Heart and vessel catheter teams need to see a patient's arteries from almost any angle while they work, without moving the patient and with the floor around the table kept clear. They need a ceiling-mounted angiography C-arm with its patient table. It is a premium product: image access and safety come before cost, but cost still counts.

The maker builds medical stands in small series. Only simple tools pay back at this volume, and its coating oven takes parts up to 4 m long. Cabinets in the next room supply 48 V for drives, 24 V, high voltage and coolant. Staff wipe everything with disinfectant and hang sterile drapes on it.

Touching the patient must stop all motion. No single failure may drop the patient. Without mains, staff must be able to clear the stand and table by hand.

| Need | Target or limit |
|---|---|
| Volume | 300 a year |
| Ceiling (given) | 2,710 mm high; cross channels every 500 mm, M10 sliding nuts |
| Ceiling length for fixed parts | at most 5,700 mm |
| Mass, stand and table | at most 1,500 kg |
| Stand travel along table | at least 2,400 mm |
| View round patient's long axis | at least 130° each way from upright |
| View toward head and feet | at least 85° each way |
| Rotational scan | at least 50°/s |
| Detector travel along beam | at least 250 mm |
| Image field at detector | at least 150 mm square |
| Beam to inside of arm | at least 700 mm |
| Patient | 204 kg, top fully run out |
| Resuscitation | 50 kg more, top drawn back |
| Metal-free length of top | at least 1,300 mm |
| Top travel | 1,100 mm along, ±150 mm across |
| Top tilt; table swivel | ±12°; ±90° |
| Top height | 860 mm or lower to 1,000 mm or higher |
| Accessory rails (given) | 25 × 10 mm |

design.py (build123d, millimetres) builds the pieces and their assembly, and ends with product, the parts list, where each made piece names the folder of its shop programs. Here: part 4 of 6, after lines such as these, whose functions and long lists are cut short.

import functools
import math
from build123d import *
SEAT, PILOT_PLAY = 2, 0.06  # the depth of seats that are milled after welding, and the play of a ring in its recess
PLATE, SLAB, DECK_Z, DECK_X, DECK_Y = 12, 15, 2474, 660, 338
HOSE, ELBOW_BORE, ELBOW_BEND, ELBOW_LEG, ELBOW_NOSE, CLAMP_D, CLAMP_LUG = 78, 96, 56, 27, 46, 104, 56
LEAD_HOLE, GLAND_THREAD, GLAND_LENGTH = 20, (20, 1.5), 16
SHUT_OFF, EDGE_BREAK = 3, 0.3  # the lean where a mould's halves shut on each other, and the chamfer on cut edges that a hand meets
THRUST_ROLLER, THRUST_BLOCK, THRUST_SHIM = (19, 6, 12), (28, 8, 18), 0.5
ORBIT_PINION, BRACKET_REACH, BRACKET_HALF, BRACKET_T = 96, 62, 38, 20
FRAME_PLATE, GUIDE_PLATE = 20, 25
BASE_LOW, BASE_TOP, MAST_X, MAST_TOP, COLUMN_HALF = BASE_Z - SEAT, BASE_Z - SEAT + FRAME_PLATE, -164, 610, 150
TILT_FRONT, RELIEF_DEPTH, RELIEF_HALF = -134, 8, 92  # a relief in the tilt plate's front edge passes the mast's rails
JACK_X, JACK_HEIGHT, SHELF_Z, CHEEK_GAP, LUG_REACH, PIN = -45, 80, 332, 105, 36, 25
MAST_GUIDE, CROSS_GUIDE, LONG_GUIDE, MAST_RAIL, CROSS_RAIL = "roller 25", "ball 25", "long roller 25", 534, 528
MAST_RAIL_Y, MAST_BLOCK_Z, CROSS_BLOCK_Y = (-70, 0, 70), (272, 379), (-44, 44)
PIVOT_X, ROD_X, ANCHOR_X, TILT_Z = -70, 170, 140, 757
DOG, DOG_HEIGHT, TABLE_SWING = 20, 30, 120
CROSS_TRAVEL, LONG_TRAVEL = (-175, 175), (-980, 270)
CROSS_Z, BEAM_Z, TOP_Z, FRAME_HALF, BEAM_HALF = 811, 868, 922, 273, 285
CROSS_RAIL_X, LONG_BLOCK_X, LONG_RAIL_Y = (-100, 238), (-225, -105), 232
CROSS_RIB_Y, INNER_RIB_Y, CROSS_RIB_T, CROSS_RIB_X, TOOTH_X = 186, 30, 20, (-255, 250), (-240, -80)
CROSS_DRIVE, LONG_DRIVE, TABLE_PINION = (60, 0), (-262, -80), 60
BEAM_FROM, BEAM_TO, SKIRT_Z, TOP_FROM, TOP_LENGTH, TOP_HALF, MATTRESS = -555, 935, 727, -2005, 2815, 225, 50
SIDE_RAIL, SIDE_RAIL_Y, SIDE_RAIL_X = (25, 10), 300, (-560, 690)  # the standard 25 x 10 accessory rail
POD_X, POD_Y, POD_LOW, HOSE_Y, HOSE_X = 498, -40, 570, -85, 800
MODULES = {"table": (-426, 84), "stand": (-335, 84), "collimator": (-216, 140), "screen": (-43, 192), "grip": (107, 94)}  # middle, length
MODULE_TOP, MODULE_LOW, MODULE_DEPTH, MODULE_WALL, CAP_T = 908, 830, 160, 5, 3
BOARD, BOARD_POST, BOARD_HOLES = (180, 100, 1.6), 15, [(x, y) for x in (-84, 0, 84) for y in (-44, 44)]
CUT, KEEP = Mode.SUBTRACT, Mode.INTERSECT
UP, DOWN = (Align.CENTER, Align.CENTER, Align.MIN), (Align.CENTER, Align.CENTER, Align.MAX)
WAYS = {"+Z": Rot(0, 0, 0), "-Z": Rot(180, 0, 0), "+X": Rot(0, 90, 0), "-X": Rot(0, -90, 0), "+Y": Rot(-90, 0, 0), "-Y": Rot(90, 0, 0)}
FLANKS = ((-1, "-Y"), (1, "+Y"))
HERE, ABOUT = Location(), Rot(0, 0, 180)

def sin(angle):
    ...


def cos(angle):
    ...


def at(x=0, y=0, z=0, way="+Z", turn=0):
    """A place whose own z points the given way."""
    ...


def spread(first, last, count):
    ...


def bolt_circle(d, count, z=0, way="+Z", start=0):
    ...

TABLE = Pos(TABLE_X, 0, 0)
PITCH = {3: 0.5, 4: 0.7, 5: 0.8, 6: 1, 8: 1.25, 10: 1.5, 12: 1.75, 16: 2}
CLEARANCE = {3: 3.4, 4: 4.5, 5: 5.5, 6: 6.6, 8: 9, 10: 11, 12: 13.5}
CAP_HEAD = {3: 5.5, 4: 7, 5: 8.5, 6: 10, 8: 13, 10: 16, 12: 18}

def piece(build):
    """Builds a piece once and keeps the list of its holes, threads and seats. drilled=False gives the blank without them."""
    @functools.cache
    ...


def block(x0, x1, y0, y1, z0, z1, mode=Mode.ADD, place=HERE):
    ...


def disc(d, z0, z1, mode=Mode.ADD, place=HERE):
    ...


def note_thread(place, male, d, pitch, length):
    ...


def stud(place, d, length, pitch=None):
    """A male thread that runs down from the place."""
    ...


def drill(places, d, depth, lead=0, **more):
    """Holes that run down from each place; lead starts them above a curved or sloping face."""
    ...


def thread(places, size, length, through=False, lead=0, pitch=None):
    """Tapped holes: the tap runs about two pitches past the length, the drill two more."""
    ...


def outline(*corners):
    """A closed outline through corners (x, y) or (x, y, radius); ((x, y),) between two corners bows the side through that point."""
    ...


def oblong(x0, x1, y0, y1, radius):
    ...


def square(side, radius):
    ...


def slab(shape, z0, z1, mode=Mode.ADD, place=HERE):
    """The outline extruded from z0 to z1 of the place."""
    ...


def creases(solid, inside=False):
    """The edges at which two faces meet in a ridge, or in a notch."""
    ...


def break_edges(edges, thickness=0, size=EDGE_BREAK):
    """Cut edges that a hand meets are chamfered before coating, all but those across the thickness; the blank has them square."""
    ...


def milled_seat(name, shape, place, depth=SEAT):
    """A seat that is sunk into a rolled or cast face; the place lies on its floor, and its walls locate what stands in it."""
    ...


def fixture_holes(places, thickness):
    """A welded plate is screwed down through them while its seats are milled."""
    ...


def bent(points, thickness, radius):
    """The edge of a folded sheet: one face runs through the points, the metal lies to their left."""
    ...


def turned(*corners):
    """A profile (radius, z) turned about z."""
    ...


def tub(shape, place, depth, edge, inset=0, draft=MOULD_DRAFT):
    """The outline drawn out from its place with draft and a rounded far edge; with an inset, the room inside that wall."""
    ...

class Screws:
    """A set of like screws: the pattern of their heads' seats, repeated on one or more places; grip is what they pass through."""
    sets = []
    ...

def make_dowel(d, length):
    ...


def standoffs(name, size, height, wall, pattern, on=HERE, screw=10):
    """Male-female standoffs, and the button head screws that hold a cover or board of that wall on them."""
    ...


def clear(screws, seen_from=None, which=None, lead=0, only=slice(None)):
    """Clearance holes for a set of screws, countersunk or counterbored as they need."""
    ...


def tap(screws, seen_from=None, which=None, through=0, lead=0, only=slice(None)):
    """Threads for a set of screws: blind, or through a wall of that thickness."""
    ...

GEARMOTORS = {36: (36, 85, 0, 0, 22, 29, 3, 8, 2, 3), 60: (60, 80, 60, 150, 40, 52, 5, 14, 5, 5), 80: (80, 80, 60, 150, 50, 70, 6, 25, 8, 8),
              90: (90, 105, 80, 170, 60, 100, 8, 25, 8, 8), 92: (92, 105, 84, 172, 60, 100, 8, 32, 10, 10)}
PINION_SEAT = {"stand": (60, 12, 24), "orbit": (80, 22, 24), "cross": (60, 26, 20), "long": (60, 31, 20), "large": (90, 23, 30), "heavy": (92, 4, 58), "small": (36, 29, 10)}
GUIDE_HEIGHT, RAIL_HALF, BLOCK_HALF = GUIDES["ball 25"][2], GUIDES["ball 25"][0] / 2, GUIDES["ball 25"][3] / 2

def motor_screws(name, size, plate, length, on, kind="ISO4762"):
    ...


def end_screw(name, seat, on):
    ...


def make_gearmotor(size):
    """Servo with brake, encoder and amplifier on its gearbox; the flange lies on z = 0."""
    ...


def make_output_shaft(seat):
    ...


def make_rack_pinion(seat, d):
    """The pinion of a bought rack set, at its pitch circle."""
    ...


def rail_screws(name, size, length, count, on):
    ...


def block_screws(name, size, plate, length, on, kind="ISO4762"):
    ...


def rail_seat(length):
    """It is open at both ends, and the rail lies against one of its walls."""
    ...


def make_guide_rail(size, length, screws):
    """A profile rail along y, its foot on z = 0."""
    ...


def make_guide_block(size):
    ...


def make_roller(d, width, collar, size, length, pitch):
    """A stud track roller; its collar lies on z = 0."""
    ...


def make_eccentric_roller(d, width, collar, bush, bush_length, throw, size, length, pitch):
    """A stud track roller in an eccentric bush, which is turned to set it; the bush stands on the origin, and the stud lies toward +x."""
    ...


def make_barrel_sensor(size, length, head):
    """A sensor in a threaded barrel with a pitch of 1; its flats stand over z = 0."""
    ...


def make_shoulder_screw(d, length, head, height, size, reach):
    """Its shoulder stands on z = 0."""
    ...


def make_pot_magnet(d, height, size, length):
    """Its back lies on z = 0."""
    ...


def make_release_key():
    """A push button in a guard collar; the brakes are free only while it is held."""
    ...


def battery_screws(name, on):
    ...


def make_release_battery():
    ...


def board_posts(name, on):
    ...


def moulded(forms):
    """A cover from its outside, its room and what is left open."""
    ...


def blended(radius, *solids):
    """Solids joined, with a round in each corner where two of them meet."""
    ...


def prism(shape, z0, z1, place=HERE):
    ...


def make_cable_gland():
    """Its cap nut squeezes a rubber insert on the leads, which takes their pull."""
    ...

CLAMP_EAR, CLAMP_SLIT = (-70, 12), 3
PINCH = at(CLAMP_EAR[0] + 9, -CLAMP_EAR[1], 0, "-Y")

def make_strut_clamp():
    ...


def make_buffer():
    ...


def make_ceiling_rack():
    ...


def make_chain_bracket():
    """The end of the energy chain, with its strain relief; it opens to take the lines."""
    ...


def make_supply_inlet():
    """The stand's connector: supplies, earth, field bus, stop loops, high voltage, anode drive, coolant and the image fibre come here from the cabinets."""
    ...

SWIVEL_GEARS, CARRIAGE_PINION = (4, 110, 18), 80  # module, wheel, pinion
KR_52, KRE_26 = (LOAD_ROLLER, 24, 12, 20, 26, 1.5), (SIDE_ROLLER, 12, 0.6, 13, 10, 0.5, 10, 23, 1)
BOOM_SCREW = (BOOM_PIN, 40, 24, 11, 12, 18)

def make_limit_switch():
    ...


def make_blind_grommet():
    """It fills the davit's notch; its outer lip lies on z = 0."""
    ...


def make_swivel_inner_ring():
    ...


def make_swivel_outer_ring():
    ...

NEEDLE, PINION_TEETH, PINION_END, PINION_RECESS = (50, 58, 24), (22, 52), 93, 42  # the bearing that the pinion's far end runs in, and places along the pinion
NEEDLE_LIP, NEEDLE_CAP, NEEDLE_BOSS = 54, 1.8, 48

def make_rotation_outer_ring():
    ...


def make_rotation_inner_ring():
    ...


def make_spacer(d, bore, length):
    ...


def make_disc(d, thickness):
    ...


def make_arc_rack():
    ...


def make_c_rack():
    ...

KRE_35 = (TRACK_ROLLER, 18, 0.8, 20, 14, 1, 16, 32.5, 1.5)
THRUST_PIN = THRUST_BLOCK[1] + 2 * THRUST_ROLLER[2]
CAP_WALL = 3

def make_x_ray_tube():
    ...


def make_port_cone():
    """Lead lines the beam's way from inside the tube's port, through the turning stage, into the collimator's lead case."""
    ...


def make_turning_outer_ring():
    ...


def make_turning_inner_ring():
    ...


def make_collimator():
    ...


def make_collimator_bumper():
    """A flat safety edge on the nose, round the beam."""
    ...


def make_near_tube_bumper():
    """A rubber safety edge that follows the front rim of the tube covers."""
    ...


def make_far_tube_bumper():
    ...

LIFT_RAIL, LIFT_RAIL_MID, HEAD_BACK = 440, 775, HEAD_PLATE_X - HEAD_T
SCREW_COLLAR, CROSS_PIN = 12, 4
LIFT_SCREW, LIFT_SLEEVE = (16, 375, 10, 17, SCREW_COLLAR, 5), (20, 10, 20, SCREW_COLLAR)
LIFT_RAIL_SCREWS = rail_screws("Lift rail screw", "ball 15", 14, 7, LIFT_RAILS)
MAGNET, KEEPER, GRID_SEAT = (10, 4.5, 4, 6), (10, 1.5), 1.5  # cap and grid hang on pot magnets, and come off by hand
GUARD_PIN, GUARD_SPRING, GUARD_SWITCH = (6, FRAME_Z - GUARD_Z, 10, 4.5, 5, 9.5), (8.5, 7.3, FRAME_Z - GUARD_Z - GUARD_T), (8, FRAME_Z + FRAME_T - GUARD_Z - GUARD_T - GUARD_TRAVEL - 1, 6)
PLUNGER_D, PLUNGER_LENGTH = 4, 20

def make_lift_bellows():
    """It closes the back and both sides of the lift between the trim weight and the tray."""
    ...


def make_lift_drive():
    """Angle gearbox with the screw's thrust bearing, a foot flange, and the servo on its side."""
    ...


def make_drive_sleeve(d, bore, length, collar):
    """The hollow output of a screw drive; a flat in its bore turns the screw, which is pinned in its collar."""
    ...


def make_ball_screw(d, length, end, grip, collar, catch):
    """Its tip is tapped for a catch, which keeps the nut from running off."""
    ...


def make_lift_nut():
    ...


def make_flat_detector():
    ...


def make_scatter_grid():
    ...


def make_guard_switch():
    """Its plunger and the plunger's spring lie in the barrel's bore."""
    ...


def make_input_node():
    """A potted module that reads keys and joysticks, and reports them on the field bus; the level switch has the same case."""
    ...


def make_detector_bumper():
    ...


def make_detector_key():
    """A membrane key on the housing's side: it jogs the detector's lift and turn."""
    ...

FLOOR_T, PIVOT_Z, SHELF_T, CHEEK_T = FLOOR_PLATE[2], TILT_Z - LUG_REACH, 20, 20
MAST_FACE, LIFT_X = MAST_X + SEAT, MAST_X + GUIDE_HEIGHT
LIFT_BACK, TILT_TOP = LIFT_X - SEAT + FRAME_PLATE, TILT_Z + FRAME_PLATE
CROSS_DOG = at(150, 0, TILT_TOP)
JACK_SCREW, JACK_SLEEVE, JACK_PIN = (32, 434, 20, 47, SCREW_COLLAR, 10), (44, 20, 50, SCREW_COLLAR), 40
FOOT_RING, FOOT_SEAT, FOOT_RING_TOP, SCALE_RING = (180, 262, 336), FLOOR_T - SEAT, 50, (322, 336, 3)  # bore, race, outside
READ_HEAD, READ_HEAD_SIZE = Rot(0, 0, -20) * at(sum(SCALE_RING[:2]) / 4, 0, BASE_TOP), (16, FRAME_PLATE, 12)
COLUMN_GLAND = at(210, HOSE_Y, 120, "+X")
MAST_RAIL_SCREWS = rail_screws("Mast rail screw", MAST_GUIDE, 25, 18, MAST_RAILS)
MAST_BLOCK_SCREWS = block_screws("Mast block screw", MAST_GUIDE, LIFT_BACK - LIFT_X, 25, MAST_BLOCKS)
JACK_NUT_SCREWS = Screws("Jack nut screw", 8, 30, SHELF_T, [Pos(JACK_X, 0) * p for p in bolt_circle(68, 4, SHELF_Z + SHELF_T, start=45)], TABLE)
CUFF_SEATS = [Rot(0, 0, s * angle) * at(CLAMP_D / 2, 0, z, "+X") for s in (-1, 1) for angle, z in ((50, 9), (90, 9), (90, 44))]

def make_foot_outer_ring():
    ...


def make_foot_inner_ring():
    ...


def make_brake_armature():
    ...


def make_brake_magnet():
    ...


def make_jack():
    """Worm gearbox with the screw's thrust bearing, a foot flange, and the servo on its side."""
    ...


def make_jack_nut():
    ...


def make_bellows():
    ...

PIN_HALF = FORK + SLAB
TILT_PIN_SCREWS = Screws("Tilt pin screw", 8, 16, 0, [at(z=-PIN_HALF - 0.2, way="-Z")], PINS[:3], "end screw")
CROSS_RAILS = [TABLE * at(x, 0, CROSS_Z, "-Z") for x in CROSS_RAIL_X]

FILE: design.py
CROSS_BLOCKS = [TABLE * at(x, y, CROSS_Z, "-Z") for x in CROSS_RAIL_X for y in CROSS_BLOCK_Y]
CROSS_MOTOR = TABLE * at(*CROSS_DRIVE, TILT_Z, turn=90)
CROSS_RAIL_SCREWS = rail_screws("Cross rail screw", CROSS_GUIDE, 25, 9, CROSS_RAILS)
CROSS_BLOCK_SCREWS = block_screws("Cross block screw", CROSS_GUIDE, FRAME_PLATE - SEAT, 25, CROSS_BLOCKS, "ISO10642")
CROSS_MOTOR_SCREWS = motor_screws("Cross motor screw", 60, FRAME_PLATE, 30, CROSS_MOTOR)
CROSS_END_SCREW = end_screw("Cross pinion screw", "cross", CROSS_MOTOR)


@piece
def make_lift_back():
    with BuildPart() as part:
        slab(oblong(-CHEEK_GAP - CHEEK_T - 8, CHEEK_GAP + CHEEK_T + 8, 236, 640, 8), LIFT_X - SEAT, LIFT_BACK, place=Plane.YZ.location)
        milled_seat("seat of the guide blocks", oblong(MAST_RAIL_Y[0] - BLOCK_HALF, MAST_RAIL_Y[-1] + BLOCK_HALF + 2, -440, -215, 10), at(LIFT_X, 0, 0, "-X", 90))
        clear(MAST_BLOCK_SCREWS, TABLE)
        fixture_holes([at(LIFT_BACK, y, z, "+X") for y in (-80, 80) for z in (465, 615)], FRAME_PLATE)
    return part.part


@piece
def make_lift_cheek():
    with BuildPart() as part:
        x, top = LIFT_BACK, PIVOT_Z + 30
        slab(outline((x, 244), (x + 40, 244, 10), (190, SHELF_Z - 12, 10), (190, SHELF_Z + 45, 15), (PIVOT_X + 60, 600, 80), (PIVOT_X + 36, top, 32), (x, top, 32)), 0, CHEEK_T, place=at(0, CHEEK_T, 0, "-Y"))
        drill([at(PIVOT_X, 0, PIVOT_Z, "-Y")], PIN + 5, CHEEK_T + 1, ream=True)
    return part.part


@piece
def make_lift_shelf():
    with BuildPart() as part:
        block(LIFT_BACK, 186, -CHEEK_GAP, CHEEK_GAP, SHELF_Z, SHELF_Z + SHELF_T)
        drill([at(JACK_X, 0, SHELF_Z + SHELF_T)], 51, SHELF_T + 1)  # the nut finds its place on the screw
        drill([at(50, -65, SHELF_Z + SHELF_T)], 36, SHELF_T + 1)  # cable way
        clear(JACK_NUT_SCREWS)
    return part.part


@piece
def make_lug():
    with BuildPart() as part:
        slab(outline((-38, -LUG_REACH), (38, -LUG_REACH), (27, 8), ((0, 28),), (-27, 8)), -SLAB / 2, SLAB / 2, place=at(way="-Y"))
        drill([at(0, -SLAB / 2, 0, "-Y")], PIN, SLAB + 1, ream=True)
    return part.part


PIN_PROFILE = [(0, -PIN_HALF - 0.2), (PIN / 2 - 1, -PIN_HALF - 0.2), (PIN / 2 - 0.02, -PIN_HALF + 0.8), (PIN / 2 - 0.02, PIN_HALF), (16, PIN_HALF), (16, PIN_HALF + 4), (15, PIN_HALF + 5), (0, PIN_HALF + 5)]


@piece
def make_pivot_pin():
    with BuildPart() as part:
        add(turned(*PIN_PROFILE))
        tap(TILT_PIN_SCREWS)
    return part.part


@piece
def make_tilt_actuator():
    with BuildPart() as part:
        disc(48, -CHEEK_T / 2, CHEEK_T / 2, place=at(way="-Y"))
        block(-20, 20, -CHEEK_T / 2, CHEEK_T / 2, 0, 40)
        slab(oblong(-34, 34, -34, 98, 20), 36, 76)  # gear case
        disc(64, 76, 232)
        slab(oblong(-30, 30, 36, 96, 8), 76, 215)  # servo with brake
        disc(36.1, 60, 232, CUT)
        disc(PIN, -20, 20, CUT, at(way="-Y"))
    return part.part


@piece
def make_actuator_rod():
    with BuildPart() as part:
        disc(48, -CHEEK_T / 2, CHEEK_T / 2, place=at(way="-Y"))
        block(-14, 14, -CHEEK_T / 2, CHEEK_T / 2, -36, 0)
        disc(36, -200, -34)
        disc(PIN, -20, 20, CUT, at(way="-Y"))
    return part.part


@piece
def make_tilt_plate():
    with BuildPart() as part:
        slab(oblong(TILT_FRONT, 266, -200, 200, 20), TILT_Z, TILT_TOP)
        slab(oblong(MAST_X, TILT_FRONT + RELIEF_DEPTH, -RELIEF_HALF, RELIEF_HALF, 6), TILT_Z, TILT_TOP, CUT)
        for x, inward in zip(CROSS_RAIL_X, (HERE, ABOUT)):
            milled_seat("seat of the guide blocks", oblong(-BLOCK_HALF - 24, BLOCK_HALF, -100, 100, 10), at(x, 0, TILT_TOP - SEAT) * inward)
        drill([TABLE.inverse() * CROSS_MOTOR * Pos(0, 0, FRAME_PLATE)], GEARMOTORS[60][4], FRAME_PLATE + 1, ream=True)
        clear(CROSS_MOTOR_SCREWS, TABLE)
        clear(CROSS_BLOCK_SCREWS, TABLE)
        fixture_holes([at(x, y, TILT_TOP) for x in (-60, 200) for y in (-170, 170)], FRAME_PLATE)
    return part.part


# ================================================================ table: cross frame
CROSS_LOW, CROSS_TOP, COVER_T = CROSS_Z - SEAT, CROSS_Z - SEAT + GUIDE_PLATE, 3
CROSS_RACK_X = CROSS_DRIVE[0] + TABLE_PINION / 2
LONG_MOTOR = TABLE * at(*LONG_DRIVE, CROSS_LOW, turn=90)
LONG_RAILS = [TABLE * at((BEAM_FROM + BEAM_TO) / 2, s * LONG_RAIL_Y, BEAM_Z, "-Z", 90) for s in (-1, 1)]
LONG_BLOCKS = [TABLE * at(x, s * LONG_RAIL_Y, BEAM_Z, "-Z", 90) for s in (-1, 1) for x in LONG_BLOCK_X]
TABLE_BOARD = TABLE * at(POD_X, POD_Y, CROSS_TOP - BOARD_POST, "-Z", 90)
REEL, REEL_DROP, REEL_FOOT, REEL_NOSE = (130, 76), 90, 4, (26, 19)  # it pays out the consoles' leads as the top runs toward the head, and draws them back
REEL_SEAT = at(POD_X, POD_Y, CROSS_TOP - REEL_DROP, "-Z")
POD_PORTS = [at(POD_X, POD_Y + s * REEL_NOSE[1], POD_LOW, "-Z") for s in (1, -1)]
TABLE_BATTERY, LEVEL_SWITCH, TABLE_KEY = TABLE * at(730, 150, CROSS_TOP, "-Z"), TABLE * at(690, 50, CROSS_TOP, "-Z"), at(660, FRAME_HALF, 775, "+Y")
CLIP, CABLE_NOTCH = (10, 1.2, 12), (266, -24, 10)  # the long motor's cable lies clipped down between the inner ribs, under the foot lid's sweep
CLIPS = [TABLE * at(x, 0, CROSS_TOP) for x in spread(-220, 230, 4)]
FRAME_GLAND = at(HOSE_X, HOSE_Y, CROSS_TOP - 60, "-Z")
STRUT, STRUT_D, STRUT_DROP, STRUT_ANGLE, STRUT_REACH, STRUT_BEND = at(648, HOSE_Y, CROSS_TOP), 12, 270, 38, 40, 36
STRUT_END = STRUT * Pos(0, 0, -STRUT_DROP) * Rot(0, -STRUT_ANGLE, 0) * Pos(0, 0, -STRUT_REACH)
TABLE_CLAMP = TABLE * STRUT_END * Pos(0, 0, -CLAMP_LUG) * WAYS["-X"]
PINCH_SCREW = Screws("Strut clamp screw", 5, 25, CLAMP_EAR[1] + CLAMP_SLIT / 2, [PINCH], TABLE_CLAMP)
SHORT_RAILS = [TABLE * at(772, s * (FRAME_HALF + 15), 752, way) for s, way in FLANKS]
POST_D, LOW_POST, HIGH_POST, POST_Y = 16, 200, 70, (-60, 60)
LOW_RAIL, HIGH_RAIL = TABLE * at(895, 0, CROSS_TOP - LOW_POST, "-Z"), TABLE * at(818, 0, TOP_Z + COVER_T + HIGH_POST)
CROSS_RACK_SCREWS = Screws("Cross rack screw", 6, 30, 18, [at(CROSS_RACK_X + 10, y, CROSS_Z - 18, "-Z") for y in (-215, -90, 90, 215)], TABLE, sunk=10)
CROSS_RIBS = [TABLE * Pos(0, s * y, 0) for y in (CROSS_RIB_Y, INNER_RIB_Y) for s in (-1, 1)]
CROSS_STOP_SCREWS = Screws("Cross stop screw", 8, 12, 0, [at(CROSS_DOG.position.X, math.copysign(abs(end) + (DOG + CAP_HEAD[8]) / 2, -end), CROSS_LOW, "-Z") for end in CROSS_TRAVEL], TABLE)
LONG_BLOCK_SCREWS = block_screws("Long block screw", LONG_GUIDE, GUIDE_PLATE - SEAT, 30, LONG_BLOCKS, "ISO10642")
LONG_MOTOR_SCREWS = motor_screws("Long motor screw", 60, GUIDE_PLATE, 35, LONG_MOTOR)
LONG_END_SCREW = end_screw("Long pinion screw", "long", LONG_MOTOR)
CROSS_COVER_SCREWS = Screws("Cross cover screw", 6, 16, COVER_T, [at(x, y, CROSS_TOP + COVER_T) for x in (-20, 130, 285) for y in (-252, 252)], TABLE, "ISO7380")
POD_SCREWS = Screws("Pod screw", 4, 8, CAP_WALL, [at(POD_X + x, POD_Y + y, CROSS_TOP - CAP_WALL, "-Z") for x in (-90, 90) for y in (-131, 131)], TABLE, "ISO7380")
TABLE_POSTS, TABLE_BOARD_SCREWS = board_posts("Table board", TABLE_BOARD)
REEL_POSTS, REEL_SCREWS = standoffs("Lead reel", 5, REEL_DROP, REEL_FOOT, [at(0, y, -REEL_DROP) for y in (-102, 102)], TABLE * REEL_SEAT, 12)
TABLE_BATTERY_SCREWS = battery_screws("Table battery screw", TABLE_BATTERY)
CLIP_SCREWS = Screws("Cable clip screw", 4, 10, 2 * CLIP[1], [at(0, 12, 2 * CLIP[1])], CLIPS, "ISO7380")
GLAND_POSTS, GLAND_SCREWS = standoffs("Frame gland", 5, 60, COVER_T, bolt_circle(92, 3, 0, "-Z"), TABLE * FRAME_GLAND)
CUFF_SCREWS = Screws("Hose cuff screw", 4, 12, 0, CUFF_SEATS, [TABLE * COLUMN_GLAND, TABLE * FRAME_GLAND], "ISO7380")  # they hold the hose's cuff in its gland
SKIRT_SEAM, SEAM_W, SEAM_DEPTH = 470, 0.8, 0.3  # the joint of the skirt's two covers is engraved
SKIRT_SCREWS = Screws("Skirt screw", 4, 6, 0, [at(x, s * FRAME_HALF, z, way) for s, way in FLANKS for x, z in ((SKIRT_SEAM - 24, 812), (575, 770), (810, 800), (BEAM_TO - 60, 812))], TABLE, "ISO7380")
SHORT_RAIL_SCREWS = Screws("Short rail screw", 5, 35, 25, [at(x, 0, SIDE_RAIL[1]) for x in (-40, 40)], SHORT_RAILS, "ISO10642")
SHORT_SPACER = (14, CLEARANCE[5], SHORT_RAIL_SCREWS.grip - SIDE_RAIL[1])
SHORT_RAIL_SPACERS = [p * Pos(0, 0, -SHORT_RAIL_SCREWS.grip) for p in SHORT_RAIL_SCREWS.places()]
SHORT_RAIL_NUTS = [spacer * at(z=-COVER_T, way="-Z") for spacer in SHORT_RAIL_SPACERS]
STRUT_NUTS = [TABLE * STRUT * at(z=COVER_T), TABLE * STRUT * at(way="-Z")]
LOW_POSTS, HIGH_POSTS = ([rail * at(0, y, -length) for y in POST_Y] for rail, length in ((LOW_RAIL, LOW_POST), (HIGH_RAIL, HIGH_POST)))
LOW_POST_SCREWS, HIGH_POST_SCREWS = (Screws(f"{name} post screw", 8, 16, COVER_T, [at(z=-COVER_T, way="-Z")], posts, "ISO7380") for name, posts in (("Low", LOW_POSTS), ("High", HIGH_POSTS)))
LOW_RAIL_SCREWS, HIGH_RAIL_SCREWS = (Screws(f"{name} rail screw", 5, 35, SIDE_RAIL[0], [at(0, y, SIDE_RAIL[0]) for y in POST_Y], rail, "ISO7380") for name, rail in (("Low", LOW_RAIL), ("High", HIGH_RAIL)))


@piece
def make_cross_plate():
    with BuildPart() as part:
        slab(oblong(-300, 310, -FRAME_HALF + 8, FRAME_HALF - 8, 10), CROSS_LOW, CROSS_TOP)
        slab(oblong(CABLE_NOTCH[0], 330, *CABLE_NOTCH[1:], 10), CROSS_LOW, CROSS_TOP, CUT)
        break_edges(creases(part.part), CROSS_TOP - CROSS_LOW)
        for x in CROSS_RAIL_X:
            milled_seat("rail seat", rail_seat(CROSS_RAIL), at(x, 0, CROSS_Z, "-Z"))
        milled_seat("rack seat", rail_seat(CROSS_RAIL), at(CROSS_RACK_X + 20 - RAIL_HALF, 0, CROSS_Z, "-Z", 180))
        for s in (-1, 1):
            milled_seat("seat of the guide blocks", oblong(-320, -36, s * (LONG_RAIL_Y - BLOCK_HALF), s * (FRAME_HALF + 5), 10), at(z=CROSS_TOP - SEAT))
        drill([TABLE.inverse() * LONG_MOTOR * Pos(0, 0, GUIDE_PLATE)], GEARMOTORS[60][4], GUIDE_PLATE + 1, ream=True)
        clear(LONG_MOTOR_SCREWS, TABLE)
        clear(LONG_BLOCK_SCREWS, TABLE)
        fixture_holes([at(x, y, CROSS_TOP) for x in (-180, 190) for y in (-130, 130)], GUIDE_PLATE)
        for screws in (CROSS_RAIL_SCREWS, CROSS_RACK_SCREWS, CROSS_COVER_SCREWS, CROSS_STOP_SCREWS, CLIP_SCREWS):
            tap(screws, TABLE)
    return part.part


@piece
def make_cross_rib():
    """It carries the patient's moment back to the rear rail; its tooth stops the long slide."""
    with BuildPart() as part:
        (first, last), back, tooth = CROSS_RIB_X, BEAM_Z - 10, BEAM_Z - 2
        slab(outline((first, CROSS_TOP), (last, CROSS_TOP), (last, CROSS_TOP + 10), (last - 120, back), (TOOTH_X[1], back), (TOOTH_X[1], tooth), (TOOTH_X[0], tooth), (TOOTH_X[0], back), (first, back, 4)),
             -CROSS_RIB_T / 2, CROSS_RIB_T / 2, place=at(way="-Y"))
    return part.part


@piece
def make_cross_rack():
    with BuildPart() as part:
        block(CROSS_RACK_X, CROSS_RACK_X + 20, -235, 235, CROSS_Z - 28, CROSS_Z)
        clear(CROSS_RACK_SCREWS)
    return part.part


@piece
def make_cross_cover():
    with BuildPart() as part:
        top = CROSS_TOP + COVER_T
        slab(bent([(FRAME_HALF, SKIRT_Z), (FRAME_HALF, top), (-FRAME_HALF, top), (-FRAME_HALF, SKIRT_Z)], COVER_T, 3), -285, BEAM_TO, place=Plane.YZ.location)
        slab(oblong(-320, -36, -LONG_RAIL_Y - 26, LONG_RAIL_Y + 26, 10), CROSS_TOP - 1, top + 1, CUT)
        slab(oblong(-320, CROSS_RIB_X[1] + 10, -CROSS_RIB_Y - 18, CROSS_RIB_Y + 18, 10), CROSS_TOP - 1, top + 1, CUT)
        low = SKIRT_Z - 10
        for cut in (outline((-200, low), (-200, SKIRT_Z), (-160, 786, 60), (290, 786, 90), (352, SKIRT_Z), (352, low)),  # the arch passes over the tilt head
                    outline((-290, low), (-222, low), (-222, SKIRT_Z), (-285, 790), (-290, 790)),
                    outline((BEAM_TO - 60, low), (BEAM_TO + 5, low), (BEAM_TO + 5, SKIRT_Z + 60), (BEAM_TO, SKIRT_Z + 60), ((BEAM_TO - 60 + 60 * cos(45), SKIRT_Z + 60 - 60 * sin(45)),), (BEAM_TO - 60, SKIRT_Z))):
            slab(cut, -FRAME_HALF - 1, FRAME_HALF + 1, CUT, at(way="-Y"))
        slab(oblong(CROSS_RIB_X[1] - 10, 345, *CABLE_NOTCH[1:], 10), CROSS_TOP - 1, top + 1, CUT)
        break_edges(creases(part.part), COVER_T)
        drill([STRUT * Pos(0, 0, COVER_T)], CLEARANCE[STRUT_D], COVER_T + 1)
        thread([TABLE_KEY], 16, COVER_T, True, pitch=1)
        clear(CROSS_COVER_SCREWS)
        clear(GLAND_SCREWS, TABLE)
        clear(LOW_POST_SCREWS, TABLE)
        drill([TABLE.inverse() * spacer for spacer in SHORT_RAIL_SPACERS], CLEARANCE[SHORT_RAIL_SCREWS.size], COVER_T + 0.5)
        for s, way in FLANKS:
            milled_seat("seam", outline((-SEAM_W / 2, -52), (SEAM_W / 2, -52), (SEAM_W / 2, 52), (-SEAM_W / 2, 52)), at(SKIRT_SEAM, s * (FRAME_HALF - SEAM_DEPTH), SKIRT_Z + 51, way), SEAM_DEPTH)
        for screws in (POD_SCREWS, TABLE_POSTS, REEL_POSTS, TABLE_BATTERY_SCREWS, SKIRT_SCREWS):
            tap(screws, TABLE, through=COVER_T)
    return part.part


@piece
def make_end_panel():
    with BuildPart() as part:
        slab(bent([(BEAM_TO - 66, SKIRT_Z + 3), (BEAM_TO - 3, SKIRT_Z + 3), (BEAM_TO - 3, CROSS_TOP - 4)], 2, 55), COVER_T - FRAME_HALF, FRAME_HALF - COVER_T, place=at(way="-Y"))
        break_edges(creases(part.part), 2)
        drill([TABLE.inverse() * post * Pos(0, 0, 110) for post in LOW_POSTS], POST_D + 1, 20)  # they steady the posts
    return part.part


@functools.cache
def pod_forms():
    rim = at(POD_X, POD_Y, CROSS_TOP, "-Z")
    inside = [tub(square(244, 97), rim, CROSS_TOP - POD_LOW, 80, wall, SHUT_OFF) for wall in (0, CAP_WALL)]
    flange = tub(oblong(-128, 128, -142, 142, 20), rim, CAP_WALL, 0)
    mouth = prism(oblong(-128, 128, -142, 142, 20), -CAP_WALL, 0, rim)
    return blended(CAP_WALL / 2, inside[0], flange), blended(1.5 * CAP_WALL, inside[1], mouth), [prism(outline((-17, -5), (17, -5), (15, 44, 14), (-15, 44, 14)), -150, 150, Pos(POD_X, POD_Y, CROSS_TOP) * Rot(0, 0, 90) * Rot(-90, 0, 0))]


@piece
def make_electronics_pod():
    with BuildPart() as part:
        moulded(pod_forms())
        clear(POD_SCREWS)
        drill(POD_PORTS, REEL_NOSE[0] + 2, CAP_WALL + 1)
    return part.part


@piece
def make_lead_reel():
    """Two spring drums in one case, which hangs by its foot; each lead leaves through a nose with rollers."""
    with BuildPart() as part:
        (d, width), nose = REEL, CROSS_TOP - REEL_DROP - POD_LOW + 6
        slab(oblong(-12, 12, -109, 109, 8), 0, REEL_FOOT)
        block(-12, 12, -width / 2, width / 2, 0, 20)
        disc(d, -width / 2, width / 2, place=at(z=d / 2 + 6, way="-Y"))
        for s in (-1, 1):
            disc(REEL_NOSE[0], d / 2, nose, place=Pos(0, s * REEL_NOSE[1]))
        clear(REEL_SCREWS)
    return part.part


@piece
def make_cable_clip():
    with BuildPart() as part:
        d, t, width = CLIP
        axis = at(z=d / 2 + t, way="+X")
        disc(d + 2 * t, -width / 2, width / 2, place=axis)
        block(-width / 2, width / 2, 0, 17, 0, 2 * t)
        disc(d, -width / 2, width / 2, CUT, axis)
        clear(CLIP_SCREWS)
    return part.part


STRUT_PATH = [(0, 12), (0, -STRUT_DROP), ((STRUT_REACH + 12) * sin(STRUT_ANGLE), -STRUT_DROP - (STRUT_REACH + 12) * cos(STRUT_ANGLE))]


@piece
def make_hose_strut():
    with BuildPart() as part:
        with BuildLine(Plane.XZ) as path:
            FilletPolyline(*STRUT_PATH, radius=STRUT_BEND)
        with BuildSketch(Plane.XY.offset(STRUT_PATH[0][1])):
            Circle(STRUT_D / 2)
        sweep(path=path.line)
        note_thread(at(z=STRUT_PATH[0][1]), True, STRUT_D, PITCH[STRUT_D], 28)
        note_thread(STRUT.inverse() * STRUT_END * at(z=-12, way="-Z"), True, STRUT_D, PITCH[STRUT_D], 16)
    return part.part


@piece
def make_short_rail():
    with BuildPart() as part:
        block(-62, 62, -SIDE_RAIL[0] / 2, SIDE_RAIL[0] / 2, 0, SIDE_RAIL[1])
        clear(SHORT_RAIL_SCREWS)
    return part.part


def rail_post(length):
    with BuildPart() as part:
        disc(POST_D, 0, length)
        tap(LOW_POST_SCREWS)
        thread([at(z=length)], LOW_RAIL_SCREWS.size, LOW_RAIL_SCREWS.length - LOW_RAIL_SCREWS.grip)
    return part.part


@piece
def make_low_post():
    return rail_post(LOW_POST)


@piece
def make_high_post():
    return rail_post(HIGH_POST)


@piece
def make_end_rail():
    with BuildPart() as part:
        block(-SIDE_RAIL[1] / 2, SIDE_RAIL[1] / 2, -190, 190, 0, SIDE_RAIL[0])
        break_edges(part.edges())
        clear(HIGH_RAIL_SCREWS)
    return part.part


# ================================================================ table: long frame, top and controls
RAIL_LEVEL, BEAM_FOOT = BEAM_Z - SIDE_RAIL[0] / 2, 12
LONG_RACK_Y = LONG_DRIVE[1] - TABLE_PINION / 2
SIDE_RAILS = [TABLE * at(sum(SIDE_RAIL_X) / 2, s * SIDE_RAIL_Y, RAIL_LEVEL, way) for s, way in FLANKS]
CONSOLES = {name: TABLE * Pos(x, -SIDE_RAIL_Y, 0) for name, (x, _) in MODULES.items()}
CAP_MIDDLE = (-MODULE_DEPTH / 2, (MODULE_TOP + MODULE_LOW) / 2)
CAP_TURNS = {-1: Pos(0, 0, 2 * CAP_MIDDLE[1]) * Rot(0, 180, 0), 1: HERE}
MODULE_CAPS = [CONSOLES[name] * Pos(s * (length + CAP_T) / 2, 0, 0) * CAP_TURNS[s] for name, (_, length) in MODULES.items() for s in (-1, 1)]
CAP_RIB, CAP_SPOTS = 8, [(s * 58, t * ((MODULE_TOP - MODULE_LOW) / 2 - 8)) for s in (-1, 1) for t in (-1, 1)]  # ribs in the section take the caps' screws

CAP_SCREWS = Screws("Module cap screw", 3, 10, CAP_T, [at(CAP_T / 2, CAP_MIDDLE[0] + u, CAP_MIDDLE[1] + v, "+X") for u, v in CAP_SPOTS], MODULE_CAPS, "ISO10642")
CATCH = (12, 40)
RAIL_CATCHES = [rail * at((SIDE_RAIL_X[1] - SIDE_RAIL_X[0]) / 2, 0, SIDE_RAIL[1] / 2, "+X") for rail in SIDE_RAILS]
CATCH_SCREWS = Screws("Rail catch screw", 4, 20, CATCH[0], [at(0, y, CATCH[0]) for y in (-6, 6)], RAIL_CATCHES, "ISO10642")
KNOBS = [console * at(0, -SIDE_RAIL[1] / 2, RAIL_LEVEL - SIDE_RAIL[0] / 2 - 26, "-Z") for console in CONSOLES.values()]
STICK, BUTTON, LEAD_PORT = at(0, -85, MODULE_TOP), at(0, -MODULE_DEPTH, 868, "-Y"), at(0, -110, MODULE_LOW, "-Z")
SMALL_STICKS = [Pos(x, y, 0) * STICK for x, y in ((-38, 20), (-8, -15), (14, 20))]
CONSOLE_NODES = [CONSOLES[name] * at(0, -50, MODULE_LOW + MODULE_WALL) for name in ("collimator", "screen")]
LONG_RAIL_SCREWS = rail_screws("Long rail screw", LONG_GUIDE, 30, 50, LONG_RAILS)
LONG_RACK_SCREWS = Screws("Long rack screw", 6, 25, 14, [at(x, LONG_RACK_Y - 10, BEAM_Z - 14, "-Z") for x in spread(BEAM_FROM + 25, BEAM_TO - 25, 6)], TABLE, sunk=16)
TOP_SCREWS = Screws("Tabletop screw", 8, 30, BEAM_FOOT, [at(x, y, BEAM_Z, "-Z") for y in (-141, 141) for x in (-500, -380, 300, 760)], TABLE, hole=10)
LONG_STOP_SCREWS = Screws("Long stop screw", 8, 10, 0, [at(face - end - math.copysign(CAP_HEAD[8] / 2, end), s * CROSS_RIB_Y, BEAM_Z, "-Z") for s in (-1, 1) for face, end in zip(TOOTH_X[::-1], LONG_TRAVEL)], TABLE)
SIDE_RAIL_SCREWS = Screws("Side rail screw", 6, 35, SIDE_RAIL[1] + SIDE_RAIL_Y - BEAM_HALF, [at(x, 0, SIDE_RAIL[1]) for x in spread(-560, 560, 4)], SIDE_RAILS, "ISO10642")
SIDE_SPACER = (14, CLEARANCE[6], SIDE_RAIL_Y - BEAM_HALF)
SIDE_RAIL_SPACERS = [p * Pos(0, 0, -SIDE_RAIL_SCREWS.grip) for p in SIDE_RAIL_SCREWS.places()]
FOOT_LID_SCREWS = Screws("Foot lid screw", 5, 10, COVER_T, [at(x, y, TOP_Z + COVER_T) for y in (-258, 258) for x in (755, 905)], TABLE, "ISO7380")


def beam_profile():
    with BuildSketch() as sketch:
        add(outline((104, BEAM_Z, 1), (BEAM_HALF - 8, BEAM_Z, 3), (BEAM_HALF - 8, 820, 1), (BEAM_HALF, 820, 3), (BEAM_HALF, 888), (BEAM_HALF - 2, 890), (BEAM_HALF, 892), (BEAM_HALF, TOP_Z, 6),
                    (TOP_HALF + 1, TOP_Z, 2), (TOP_HALF + 1, BEAM_Z + BEAM_FOOT, 0.8), (104, BEAM_Z + BEAM_FOOT, 1)))
        add(oblong(LONG_RAIL_Y + 7, BEAM_HALF - 8, BEAM_Z + BEAM_FOOT, TOP_Z - 8, 3), mode=CUT)
    return sketch.sketch


def beam(k):
    with BuildPart() as part:
        slab(beam_profile(), BEAM_FROM, BEAM_TO, place=Plane.YZ.location)
        break_edges(part.faces().filter_by(Axis.X).edges())
        if k == 0:
            mirror(about=Plane.XZ, mode=Mode.REPLACE)
            tap(LONG_RACK_SCREWS, through=BEAM_FOOT)
        tap(LONG_RAIL_SCREWS, TABLE, (k,))  # into the inner wall
        tap(SIDE_RAIL_SCREWS, TABLE, (k,), 8)
        tap(FOOT_LID_SCREWS, through=8, only=slice(2 * k, 2 * k + 2))
        tap(LONG_STOP_SCREWS, through=BEAM_FOOT, only=slice(2 * k, 2 * k + 2))
        clear(TOP_SCREWS, only=slice(4 * k, 4 * k + 4))
    return part.part


@piece
def make_near_beam():
    return beam(0)


@piece
def make_far_beam():
    return beam(1)


@piece
def make_long_rack():
    with BuildPart() as part:
        block(BEAM_FROM, BEAM_TO, LONG_RACK_Y - 20, LONG_RACK_Y, BEAM_Z - 28, BEAM_Z)
        clear(LONG_RACK_SCREWS)
    return part.part


def top_plan(first, last, half):
    """Narrow under the head, full width from the shoulders on."""
    side = [(first, 120, 70), (first + 250, 120, 80), (first + 370, half, 80), (last, half, 30)]
    return outline(*[(x, -y, r) for x, y, r in side], *side[::-1])


@piece
def make_tabletop():
    with BuildPart() as part:
        root = BEAM_Z + BEAM_FOOT
        slab(top_plan(TOP_FROM, TOP_FROM + TOP_LENGTH, TOP_HALF), BEAM_Z - 5, TOP_Z)
        slab(outline((TOP_FROM - 5, TOP_Z + 1), (TOP_FROM - 5, TOP_Z - 6), (TOP_FROM + 40, TOP_Z - 26, 60), (BEAM_FROM - 3, BEAM_Z - 2), (BEAM_FROM - 3, root), (BEAM_TO, root), (BEAM_TO, TOP_Z + 1)), -250, 250, KEEP, at(way="-Y"))
        tap(TOP_SCREWS)
    return part.part


@piece
def make_mattress():
    with BuildPart() as part:
        add(tub(top_plan(TOP_FROM + 14, 722, TOP_HALF - 2), at(z=TOP_Z), MATTRESS, 16, draft=4))
    return part.part


@piece
def make_foot_lid():
    with BuildPart() as part:
        slab(bent([(BEAM_TO + 6, CROSS_TOP + 17), (BEAM_TO + 6, TOP_Z + COVER_T), (728, TOP_Z + COVER_T)], COVER_T, 3), 2 - BEAM_HALF, BEAM_HALF - 2, place=at(way="-Y"))
        for rib in CROSS_RIBS:
            block(BEAM_TO, BEAM_TO + 10, rib.position.Y - 14, rib.position.Y + 14, CROSS_TOP, BEAM_Z + 1, CUT)  # it passes over the ribs
        break_edges(creases(part.part), COVER_T)
        clear(FOOT_LID_SCREWS)
        clear(HIGH_POST_SCREWS, TABLE)
    return part.part


@piece
def make_side_rail():
    with BuildPart() as part:
        half = (SIDE_RAIL_X[1] - SIDE_RAIL_X[0]) / 2
        block(-half, half, -SIDE_RAIL[0] / 2, SIDE_RAIL[0] / 2, 0, SIDE_RAIL[1])
        break_edges(part.edges())
        clear(SIDE_RAIL_SCREWS)
        tap(CATCH_SCREWS, SIDE_RAILS[0], (0,))
    return part.part


@piece
def make_rail_catch():
    """It keeps loose clamps from running off the rail's foot end."""
    with BuildPart() as part:
        block(-SIDE_RAIL[1] / 2 - 1, SIDE_RAIL[1] / 2 + 1, -CATCH[1] / 2, CATCH[1] / 2, 0, CATCH[0])
        clear(CATCH_SCREWS)
    return part.part


def module_outline():
    """The control modules' section (y from the rail's back, z); its jaw takes the 25 x 10 accessory rail."""
    low, high, front = RAIL_LEVEL - SIDE_RAIL[0] / 2 - 0.5, RAIL_LEVEL + SIDE_RAIL[0] / 2, -SIDE_RAIL[1] - 0.3
    return outline((5, MODULE_LOW, 3), (5, low + 4.5), (0.2, low + 4.5), (0.2, low), (front, low), (front, high), (0.2, high), (0.2, high - 4), (5, high - 4),
                   (5, MODULE_TOP, 8), (-MODULE_DEPTH, MODULE_TOP, 22), (-MODULE_DEPTH, MODULE_LOW, 22))


def module_profile():
    with BuildSketch() as sketch:
        add(module_outline())
        low, top, front = MODULE_LOW + MODULE_WALL, MODULE_TOP - MODULE_WALL, MODULE_WALL - MODULE_DEPTH
        rib, (inner, outer) = CAP_RIB, (CAP_MIDDLE[0] + s * (CAP_SPOTS[-1][0] - CAP_RIB) for s in (1, -1))
        upper = [(-17, top - rib), (inner, top - rib), (inner, top), (outer, top), (outer, top - rib), (front, top - rib, 9)]
        add(outline(*upper, *[(y, low + top - z, *r) for y, z, *r in upper[::-1]]), mode=CUT)
    return sketch.sketch


def module(name, controls, button=False):
    with BuildPart() as part:
        slab(module_profile(), -MODULES[name][1] / 2, MODULES[name][1] / 2, place=Plane.YZ.location)
        thread([at(0, -SIDE_RAIL[1] / 2, MODULE_LOW, "-Z")], 6, 12.5, True)
        thread([LEAD_PORT], GLAND_THREAD[0], MODULE_WALL, True, pitch=GLAND_THREAD[1])
        k = list(MODULES).index(name)
        tap(CAP_SCREWS, CONSOLES[name], (2 * k, 2 * k + 1))
        if controls:
            thread(controls, 12, MODULE_WALL, True, pitch=1)
        else:
            drill([STICK], LEAD_HOLE, MODULE_WALL + 1)
        if button:
            thread([BUTTON], 16, MODULE_WALL, True, pitch=1)
    return part.part


@piece
def make_table_module():
    return module("table", [STICK], button=True)


@piece
def make_stand_module():
    return module("stand", [STICK], button=True)


@piece
def make_collimator_module():
    return module("collimator", SMALL_STICKS)


@piece
def make_screen_module():
    return module("screen", [])


@piece
def make_grip_module():
    return module("grip", [STICK])


@piece
def make_module_cap():
    """It is turned over for the other end."""
    with BuildPart() as part:
        slab(outline((-13, MODULE_LOW, 3), (-13, MODULE_TOP, 3), (-MODULE_DEPTH, MODULE_TOP, 22), (-MODULE_DEPTH, MODULE_LOW, 22)), -CAP_T / 2, CAP_T / 2, place=Plane.YZ.location)
        clear(CAP_SCREWS)
    return part.part


@piece
def make_clamp_knob():
    with BuildPart() as part:
        disc(28, 0, 12)
        with PolarLocations(16, 8):
            Cylinder(4, 12, align=UP, mode=CUT)
        stud(HERE, 6, 26)
    return part.part


@piece
def make_joystick(d, neck, height):
    with BuildPart() as part:
        add(turned((0, 0), (max(neck / 2 + 3, 9), 0), (neck / 2, 0.25 * height), (neck / 2, 0.4 * height, neck / 4), (d / 2, 0.65 * height, d / 6), (d / 2, height, d / 6), (0, height)))
        stud(HERE, 12, 14, 1)
    return part.part


@piece
def make_stop_button():
    with BuildPart() as part:
        add(turned((0, 0), (11, 0), (11, 7), (15, 7), (15, 17, 4), (0, 17)))
        stud(HERE, 16, 20, 1)
    return part.part


@piece
def make_touch_screen():
    with BuildPart() as part:
        slab(outline((-24, MODULE_TOP), (-24, MODULE_TOP + 16, 2), (-134, MODULE_TOP + 3, 2), (-134, MODULE_TOP)), -86, 86, place=Plane.YZ.location)
    return part.part


# ================================================================ pieces
WHITE, LIGHT, GREY, DARK = "#f0f0ee", "#d8d9d8", "#8b8d8e", "#2a2b2c"
PAINT, PLASTIC, STEEL, ZINC = WHITE + " paint", WHITE + " plastic", "structural steel S355", "zinc steel"
EXTRUSION, PLATE_ALLOY, CAST_ALLOY, SHEET, GEAR_STEEL = "aluminium 6063-T6", "aluminium 6061-T6", "aluminium A356", "steel DC01", "alloy steel 42CrMo4"
MADE = {
    (EXTRUSION, PAINT): ("Ceiling rail", "Cable duct", "C arm", "Near beam", "Far beam", "Table module", "Stand module", "Collimator module", "Screen module", "Grip module"),
    (CAST_ALLOY, PAINT): ("Top arm", "Hanger leg", "Outer arc"),
    (PLATE_ALLOY, PAINT): ("Sledge side", "Sledge end", "Hose clamp", "Strut clamp", "Hose gland", "Low post", "High post"),
    (PLATE_ALLOY, "aluminium"): ("Collimator wheel", "Detector spool", "Detector frame", "Collimator plate", "Drive plate", "Short rail spacer", "Side rail spacer"),
    ("aluminium 5052-H32", PAINT): ("Arm lid", "Leg hatch", "Outlet cap", "Cheek cover", "Lip cover"),
    ("aluminium 5052-H32", GREY + " paint"): ("Leg panel", "Module cap"),
    (STEEL, LIGHT + " paint"): ("Carriage deck", "Carriage web", "Carriage rib", "Guide bar", "Motor tie", "Column base", "Mast", "Column side", "Lift back", "Lift cheek", "Lift shelf", "Lug", "Tilt plate", "Cross plate",
                                "Cross rib", "Stop dog", "Head plate", "Head flange", "Head rib"),
    (STEEL, PAINT): ("Davit", "Boom hub", "Hose boom", "Hose strut"),
    (STEEL, ZINC): ("Motor bracket", "Tow arm", "Guard ring", "Thrust block"),
    (STEEL, DARK + " paint"): ("Floor plate", "Trim weight"),
    ("mild steel S235", ZINC): ("End stop", "Strike plate", "Tube bracket", "Slide plate"),
    ("mild steel S235", PAINT): ("Duct bracket", "Cross cover", "End panel", "Foot lid", "Outlet plate"),
    ("stainless spring steel 301", "stainless steel"): ("Thrust shim",),
    ("spring steel", "steel"): ("Guard spring",),
    (SHEET, PAINT): ("Rear panel", "Front panel", "Front shroud", "Rear shroud", "Lift tray"),
    ("wear steel 450 HB", "steel"): ("Running strip",),
    (GEAR_STEEL, "steel"): ("Arc track", "C track"),
    (GEAR_STEEL, "blackened steel"): ("Rotation wheel",),
    ("case-hardening steel 16MnCr5", "blackened steel"): ("Swivel pinion", "Rotation pinion", "Turning pinion", "Pivot pin"),
    ("stainless steel 304", "stainless steel"): ("Side rail", "Short rail", "End rail"),
    ("ABS V0", PLASTIC): ("Carriage cover", "Hub cover", "Near tube cover", "Far tube cover", "Collimator cover", "Near head cover", "Far head cover", "Slide cover",
                          "Detector cap", "Detector housing", "Electronics pod"),
    ("ABS V0", "#b9babb plastic"): ("Near foot cover", "Far foot cover"),
    ("PVC", PLASTIC): ("Hose elbow", "Hose barrel", "Hose socket", "Port plug"),
    ("acetal (POM)", DARK + " plastic"): ("Rail plug", "Track wiper", "Rail catch", "Axis liner"),
    ("foam", "#3a3b3c plastic"): ("Mattress",),
    ("FR4", "green"): ("Interface board",),
}


def bought(name, make, *sizes, finish="steel", material="steel", grams=None):
    threads = make.listed(*sizes)["threads"]
    return {"bought": name, "finish": finish, "material": material, **({"grams": grams} if grams else {}), **({"threads": threads} if threads else {})}


def gearmotor(axis, rating, seat, grams, freed=False):
    name = f"{axis.lower()} servo gearmotor {rating}, with brake, absolute encoder and amplifier" + ", and a 24 V input that lifts the brake" * freed
    return {f"{axis} gearmotor": bought(name, make_gearmotor, PINION_SEAT[seat][0], finish=DARK + " paint", grams=grams), f"{axis} motor shaft": bought(name, make_output_shaft, seat)}


def rack_set(axis, rack, make, seat, d):
    name = f"{axis.lower()} rack set, module 2, pinion of {d // 2} teeth"
    return {rack: bought(name, make), f"{axis} pinion": bought(name, make_rack_pinion, seat, d)}


def guide(axis, size, length, screws, rating):
    kind, number = size.rsplit(" ", 1)
    name = f"profile rail guide size {number}, {length} long, two {kind} blocks, C0 {rating} kN each"
    return {f"{axis} rail": bought(name, make_guide_rail, size, length, screws), f"{axis} block": bought(name, make_guide_block, size)}


def unit(name, parts, **more):
    return {piece_name: bought(name, *make, **more) for piece_name, make in parts.items()}


SERVO_400 = "57 N m at 60 rpm, planetary gearbox of ratio 50, 48 V 400 W"  # the motor gives 1.27 N m at 3000 rpm
SWIVEL_SERVO = "150 N m at 12 rpm, planetary gearbox of ratio 250, 48 V 400 W"
ORBIT_SERVO = "76 N m at 47 rpm, planetary gearbox of ratio 64, 48 V 400 W"
ROTATION_SERVO = "320 N m at 40 rpm, planetary gearbox of ratio 75, 48 V 1.5 kW"  # the motor gives 4.8 N m at 3000 rpm
SERVO_30 = "2.5 N m at 23 rpm, planetary gearbox of ratio 130, 48 V 30 W"
LIFT_SERVO = "lift servo gearmotor 0.85 N m at 1000 rpm, planetary gearbox of ratio 3, 48 V 100 W, with brake, absolute encoder and amplifier"
JACK_SERVO = "jack servo gearmotor 11 N m at 187 rpm, worm gearbox of ratio 16, 48 V 400 W, with brake, absolute encoder and amplifier"
TILT_SERVO = "servo screw actuator 48 V 400 W, 25 kN, 10 mm/s, stroke 140, with safety nut, brake, absolute encoder and amplifier"
SOFT = {"finish": "#a9abac rubber", "material": "rubber"}
CONTROL = {"finish": PLASTIC, "material": "ABS"}


def bought_pieces():
    return {
        **{screws.name: screws.bought() for screws in Screws.sets},
        **gearmotor("Carriage", SERVO_400, "stand", 3400, freed=True), **gearmotor("Swivel", SWIVEL_SERVO, "large", 6500, freed=True),
        **gearmotor("Rotation", ROTATION_SERVO, "heavy", 9500),
        **gearmotor("Sledge", ORBIT_SERVO, "orbit", 4600), **gearmotor("Orbit", ORBIT_SERVO, "orbit", 4600),
        **gearmotor("Collimator", SERVO_30, "small", 450), **gearmotor("Detector", SERVO_30, "small", 450),
        **gearmotor("Cross", SERVO_400, "cross", 3400, freed=True), **gearmotor("Long", SERVO_400, "long", 3400, freed=True),
        **rack_set("Carriage", "Ceiling rack", make_ceiling_rack, "stand", CARRIAGE_PINION),
        **rack_set("Sledge", "Arc rack", make_arc_rack, "orbit", ORBIT_PINION), **rack_set("Orbit", "C rack", make_c_rack, "orbit", ORBIT_PINION),
        **rack_set("Cross", "Cross rack", make_cross_rack, "cross", TABLE_PINION), **rack_set("Long", "Long rack", make_long_rack, "long", TABLE_PINION),
        **guide("Lift", "ball 15", LIFT_RAIL, LIFT_RAIL_SCREWS, 16), **guide("Mast", MAST_GUIDE, MAST_RAIL, MAST_RAIL_SCREWS, 57),
        **guide("Cross", CROSS_GUIDE, CROSS_RAIL, CROSS_RAIL_SCREWS, 36), **guide("Long", LONG_GUIDE, BEAM_TO - BEAM_FROM, LONG_RAIL_SCREWS, 73),
        **unit("sealed slewing bearing 250 x 448 x 62, outer gear module 4, 110 teeth", {"Swivel inner ring": [make_swivel_inner_ring], "Swivel outer ring": [make_swivel_outer_ring]}),
        **unit("sealed crossed-roller bearing 160 x 295 x 35", {"Rotation inner ring": [make_rotation_inner_ring], "Rotation outer ring": [make_rotation_outer_ring]}),
        **unit("sealed crossed-roller bearing 55 x 120 x 15", {"Turning inner ring": [make_turning_inner_ring], "Turning outer ring": [make_turning_outer_ring]}),
        **unit("sealed slewing bearing 180 x 336 x 43", {"Foot inner ring": [make_foot_inner_ring], "Foot outer ring": [make_foot_outer_ring]}),
        **unit("permanent-magnet tooth brake 24 V 40 W, 1000 N m", {"Brake magnet": [make_brake_magnet], "Brake armature": [make_brake_armature]}),
        **unit("ball screw 16 x 5 with safety nut", {"Lift ball screw": [make_ball_screw, *LIFT_SCREW], "Lift nut": [make_lift_nut]}),
        **unit("ball screw 32 x 5 with safety nut", {"Jack ball screw": [make_ball_screw, *JACK_SCREW], "Jack nut": [make_jack_nut]}),
        "Lift drive": bought(LIFT_SERVO, make_lift_drive, finish=DARK + " paint", grams=1100), "Lift sleeve": bought(LIFT_SERVO, make_drive_sleeve, *LIFT_SLEEVE),
        "Jack": bought(JACK_SERVO, make_jack, finish=DARK + " paint", grams=7500), "Jack sleeve": bought(JACK_SERVO, make_drive_sleeve, *JACK_SLEEVE),
        "Tilt actuator": bought(TILT_SERVO, make_tilt_actuator, finish=DARK + " paint", grams=7000), "Actuator rod": bought(TILT_SERVO, make_actuator_rod),
        "Load roller": bought("stud track roller 52, M20 x 1.5, sealed, with a spacer of 11", make_roller, *KR_52),
        "Side roller": bought("eccentric stud track roller KRE 26, sealed", make_eccentric_roller, *KRE_26),
        **{name: bought("eccentric stud track roller KRE 35, sealed", make_eccentric_roller, *KRE_35) for name in ("C roller", "Arc roller")},
        "Side roller nut": {"bought": "ISO4035 M10x1"}, "Lock nut": {"bought": "ISO4035 M16x1.5"}, "Lock washer": {"bought": "ISO7089 M16"},  # the washers are of class 300 HV
        "Thrust roller": bought("yoke track roller NATR 6 PP, 6 x 19 x 12, sealed", make_spacer, *THRUST_ROLLER),
        "Thrust pin": bought(f"hardened dowel pin ISO 8734 {THRUST_ROLLER[1]} x {THRUST_PIN}", make_dowel, THRUST_ROLLER[1], THRUST_PIN),
        "Pinion bearing": bought("sealed needle roller bearing HK 5024 2RS, 50 x 58 x 24", make_spacer, NEEDLE[1], NEEDLE[0] + 0.02, NEEDLE[2]),
        "Pinion cap": bought("steel sealing disc 58", make_disc, NEEDLE[1], NEEDLE_CAP, finish=ZINC),
        "Chain bracket": bought("end bracket with strain relief for a round energy chain 60", make_chain_bracket, finish=DARK + " plastic", material="PA6"),
        "Roller nut": {"bought": "ISO4035 M20x1.5"}, "Strut nut": {"bought": "ISO4035 M12"}, "Short rail nut": {"bought": "ISO4032 M5"}, "Outlet cap nut": {"bought": "ISO4032 M4"},
        "Blind grommet": bought("blind rubber slot grommet 24 x 65 x 3", make_blind_grommet, **SOFT),
        "Module gland": bought("cable gland M20 x 1.5 with a multi-hole insert", make_cable_gland, finish=LIGHT + " plastic", material="PA6"),
        "Cable clip": bought("cushioned P-clip 10", make_cable_clip, finish=ZINC),
        "Lead reel": bought("twin spring cable reel for two leads of 9, 1.2 m pull each, without slip rings", make_lead_reel, finish=DARK + " plastic", material="PA6", grams=1200),
        "Release battery": bought("NiMH battery pack 24 V 2 Ah with charger, thermistor and fuse", make_release_battery, finish=DARK + " plastic", material="ABS", grams=650),
        "Release key": bought("momentary push button 24 V 4 A with guard collar, M16 bush", make_release_key, finish="#e0b400 plastic", material="PA6"),
        "Level switch": bought("potted tilt switch 24 V 1 A, open beyond 2 degrees", make_input_node, finish=DARK + " plastic", material="ABS", grams=20),
        "Port cone": bought("lead beam cone on a steel flange, for the X-ray tube's port", make_port_cone, finish=GREY + " paint", grams=850),
        **{name: bought("pot magnet 10 x 4.5 with M4 stud, 25 N", make_pot_magnet, *MAGNET, finish=ZINC) for name in ("Cap magnet", "Grid magnet")},
        **{name: bought("self-adhesive steel disc 10 x 1.5", make_disc, *KEEPER, finish=ZINC) for name in ("Cap keeper", "Grid keeper")},
        "Cross pin": {"bought": f"ISO2338 {CROSS_PIN}x{LIFT_SLEEVE[0]}"}, "Jack pin": {"bought": f"ISO2338 {CROSS_PIN}x{JACK_PIN}"},
        "Swivel encoder ring": bought("self-adhesive magnetic ring for an absolute encoder, 322 x 336 x 3", make_spacer, SCALE_RING[1], SCALE_RING[0], SCALE_RING[2], finish=DARK + " plastic"),
        "Swivel encoder head": bought("read head of an absolute magnetic encoder 24 V, RS-485, M16 barrel", make_barrel_sensor, *READ_HEAD_SIZE, finish="stainless steel", grams=50),
        "Boom pivot": bought("shoulder screw ISO 7379 16 x 40, M12", make_shoulder_screw, *BOOM_SCREW, finish="blackened steel"),
        "Pivot bush": bought("plain bearing bush 25 x 30 x 20", make_spacer, PIN + 5, PIN + 0.04, CHEEK_T, finish="bronze", material="bronze"),
        "Buffer": bought("rubber buffer 40 x 20 with M8 stud", make_buffer, finish="black rubber", material="rubber"),
        "Limit switch": bought("inductive limit switch 24 V", make_limit_switch, finish=DARK + " plastic", material="PBT", grams=80),
        "Supply inlet": bought("connector block for 48 V, 24 V, field bus, stop loops, high voltage, anode drive, coolant and image fibre", make_supply_inlet, finish="aluminium", material="aluminium", grams=2500),
        "X-ray tube": bought("rotating-anode X-ray tube assembly 125 kV, water-cooled", make_x_ray_tube, finish=LIGHT + " paint", grams=36000),
        "Collimator": bought("motorised X-ray collimator 24 V with filters and dose chamber", make_collimator, finish=LIGHT + " paint", grams=12000),
        "Flat detector": bought("flat X-ray detector 177 x 177, 24 V", make_flat_detector, finish=LIGHT + " paint", grams=7000),
        "Scatter grid": bought("carbon-faced anti-scatter grid 15:1 in a frame", make_scatter_grid, finish=PAINT, material="carbon fibre", grams=450),
        "Detector bumper": bought("rubber safety edge, closed frame, with 8k2 end resistor", make_detector_bumper, **SOFT),
        "Collimator bumper": bought("flat rubber safety edge, closed ring 112 x 134, four wires", make_collimator_bumper, finish=WHITE + " rubber", material="rubber"),
        "Guard pin": bought("shoulder screw ISO 7379 6 x 30, M5", make_shoulder_screw, *GUARD_PIN, finish="blackened steel"),
        **unit("plunger switch 24 V, M8 barrel, 11 mm stroke, spring return, positive-opening break contact",
               {"Guard switch": [make_guard_switch], "Guard plunger": [make_dowel, PLUNGER_D, PLUNGER_LENGTH]}, finish="stainless steel"),
        "Input node": bought("potted RS-485 input node 24 V, 16 analogue or switch inputs", make_input_node, finish=DARK + " plastic", material="ABS", grams=20),
        "Lift bellows": bought("coated cloth way cover, U section, 22 folds, with hook-and-loop ends", make_lift_bellows, finish=WHITE + " cloth", material="cloth", grams=80),
        "Near tube bumper": bought("rubber safety edge, left, four wires", make_near_tube_bumper, **SOFT), "Far tube bumper": bought("rubber safety edge, right, four wires", make_far_tube_bumper, **SOFT),
        **{name: bought("self-adhesive membrane key", make_detector_key, finish=GREY + " plastic", material="PET") for name in ("Detector key", "Collimator key")},
        "Bellows": bought("coated cloth bellows, 13 folds, with hook-and-loop seam", make_bellows, finish="#77797a cloth", material="cloth", grams=1800),
        "Tabletop": bought("radiolucent carbon-fibre tabletop 2815 x 450", make_tabletop, finish="#141414 paint", material="carbon fibre", grams=14000),
        "Clamp knob": bought("knurled knob screw M6 x 26", make_clamp_knob, finish=DARK + " plastic"),
        "Table joystick": bought("table joystick 24 V, M12 bush", make_joystick, 58, 34, 52, **CONTROL), "Stand joystick": bought("stand joystick 24 V, M12 bush", make_joystick, 26, 22, 72, **CONTROL),
        "Panning grip": bought("panning grip switch 24 V, M12 bush", make_joystick, 56, 36, 80, **CONTROL), "Blade joystick": bought("miniature joystick 24 V, M12 bush", make_joystick, 16, 12, 34, **CONTROL),
        "Emergency stop button": bought("emergency stop button 24 V, two break contacts, M16 bush", make_stop_button, finish="#b0122e plastic", material="ABS"),
        "Touch screen": bought("touch screen 7 inch 24 V", make_touch_screen, finish="#55585a plastic", material="glass", grams=350),
    }


def made_pieces():
    pieces = {name: {"folder": name.lower().replace(" ", "_"), "material": material, "finish": finish} for (material, finish), names in MADE.items() for name in names}
    for name, make in (("Hose strut", make_hose_strut), ("Strut clamp", make_strut_clamp)):
        pieces[name]["threads"] = make.listed()["threads"]
    return pieces


# ================================================================ bodies and order of assembly
BODIES = {"room": []}


def way(frame, which="+Z"):
    return [round(v, 6) for v in Plane(frame * WAYS[which]).z_dir]


def spot(frame, x=0, y=0, z=0):
    return [round(v, 3) for v in (frame * Pos(x, y, z)).position]


def each(name, *numbers):
    return [f"{name}-{k}" for k in numbers]
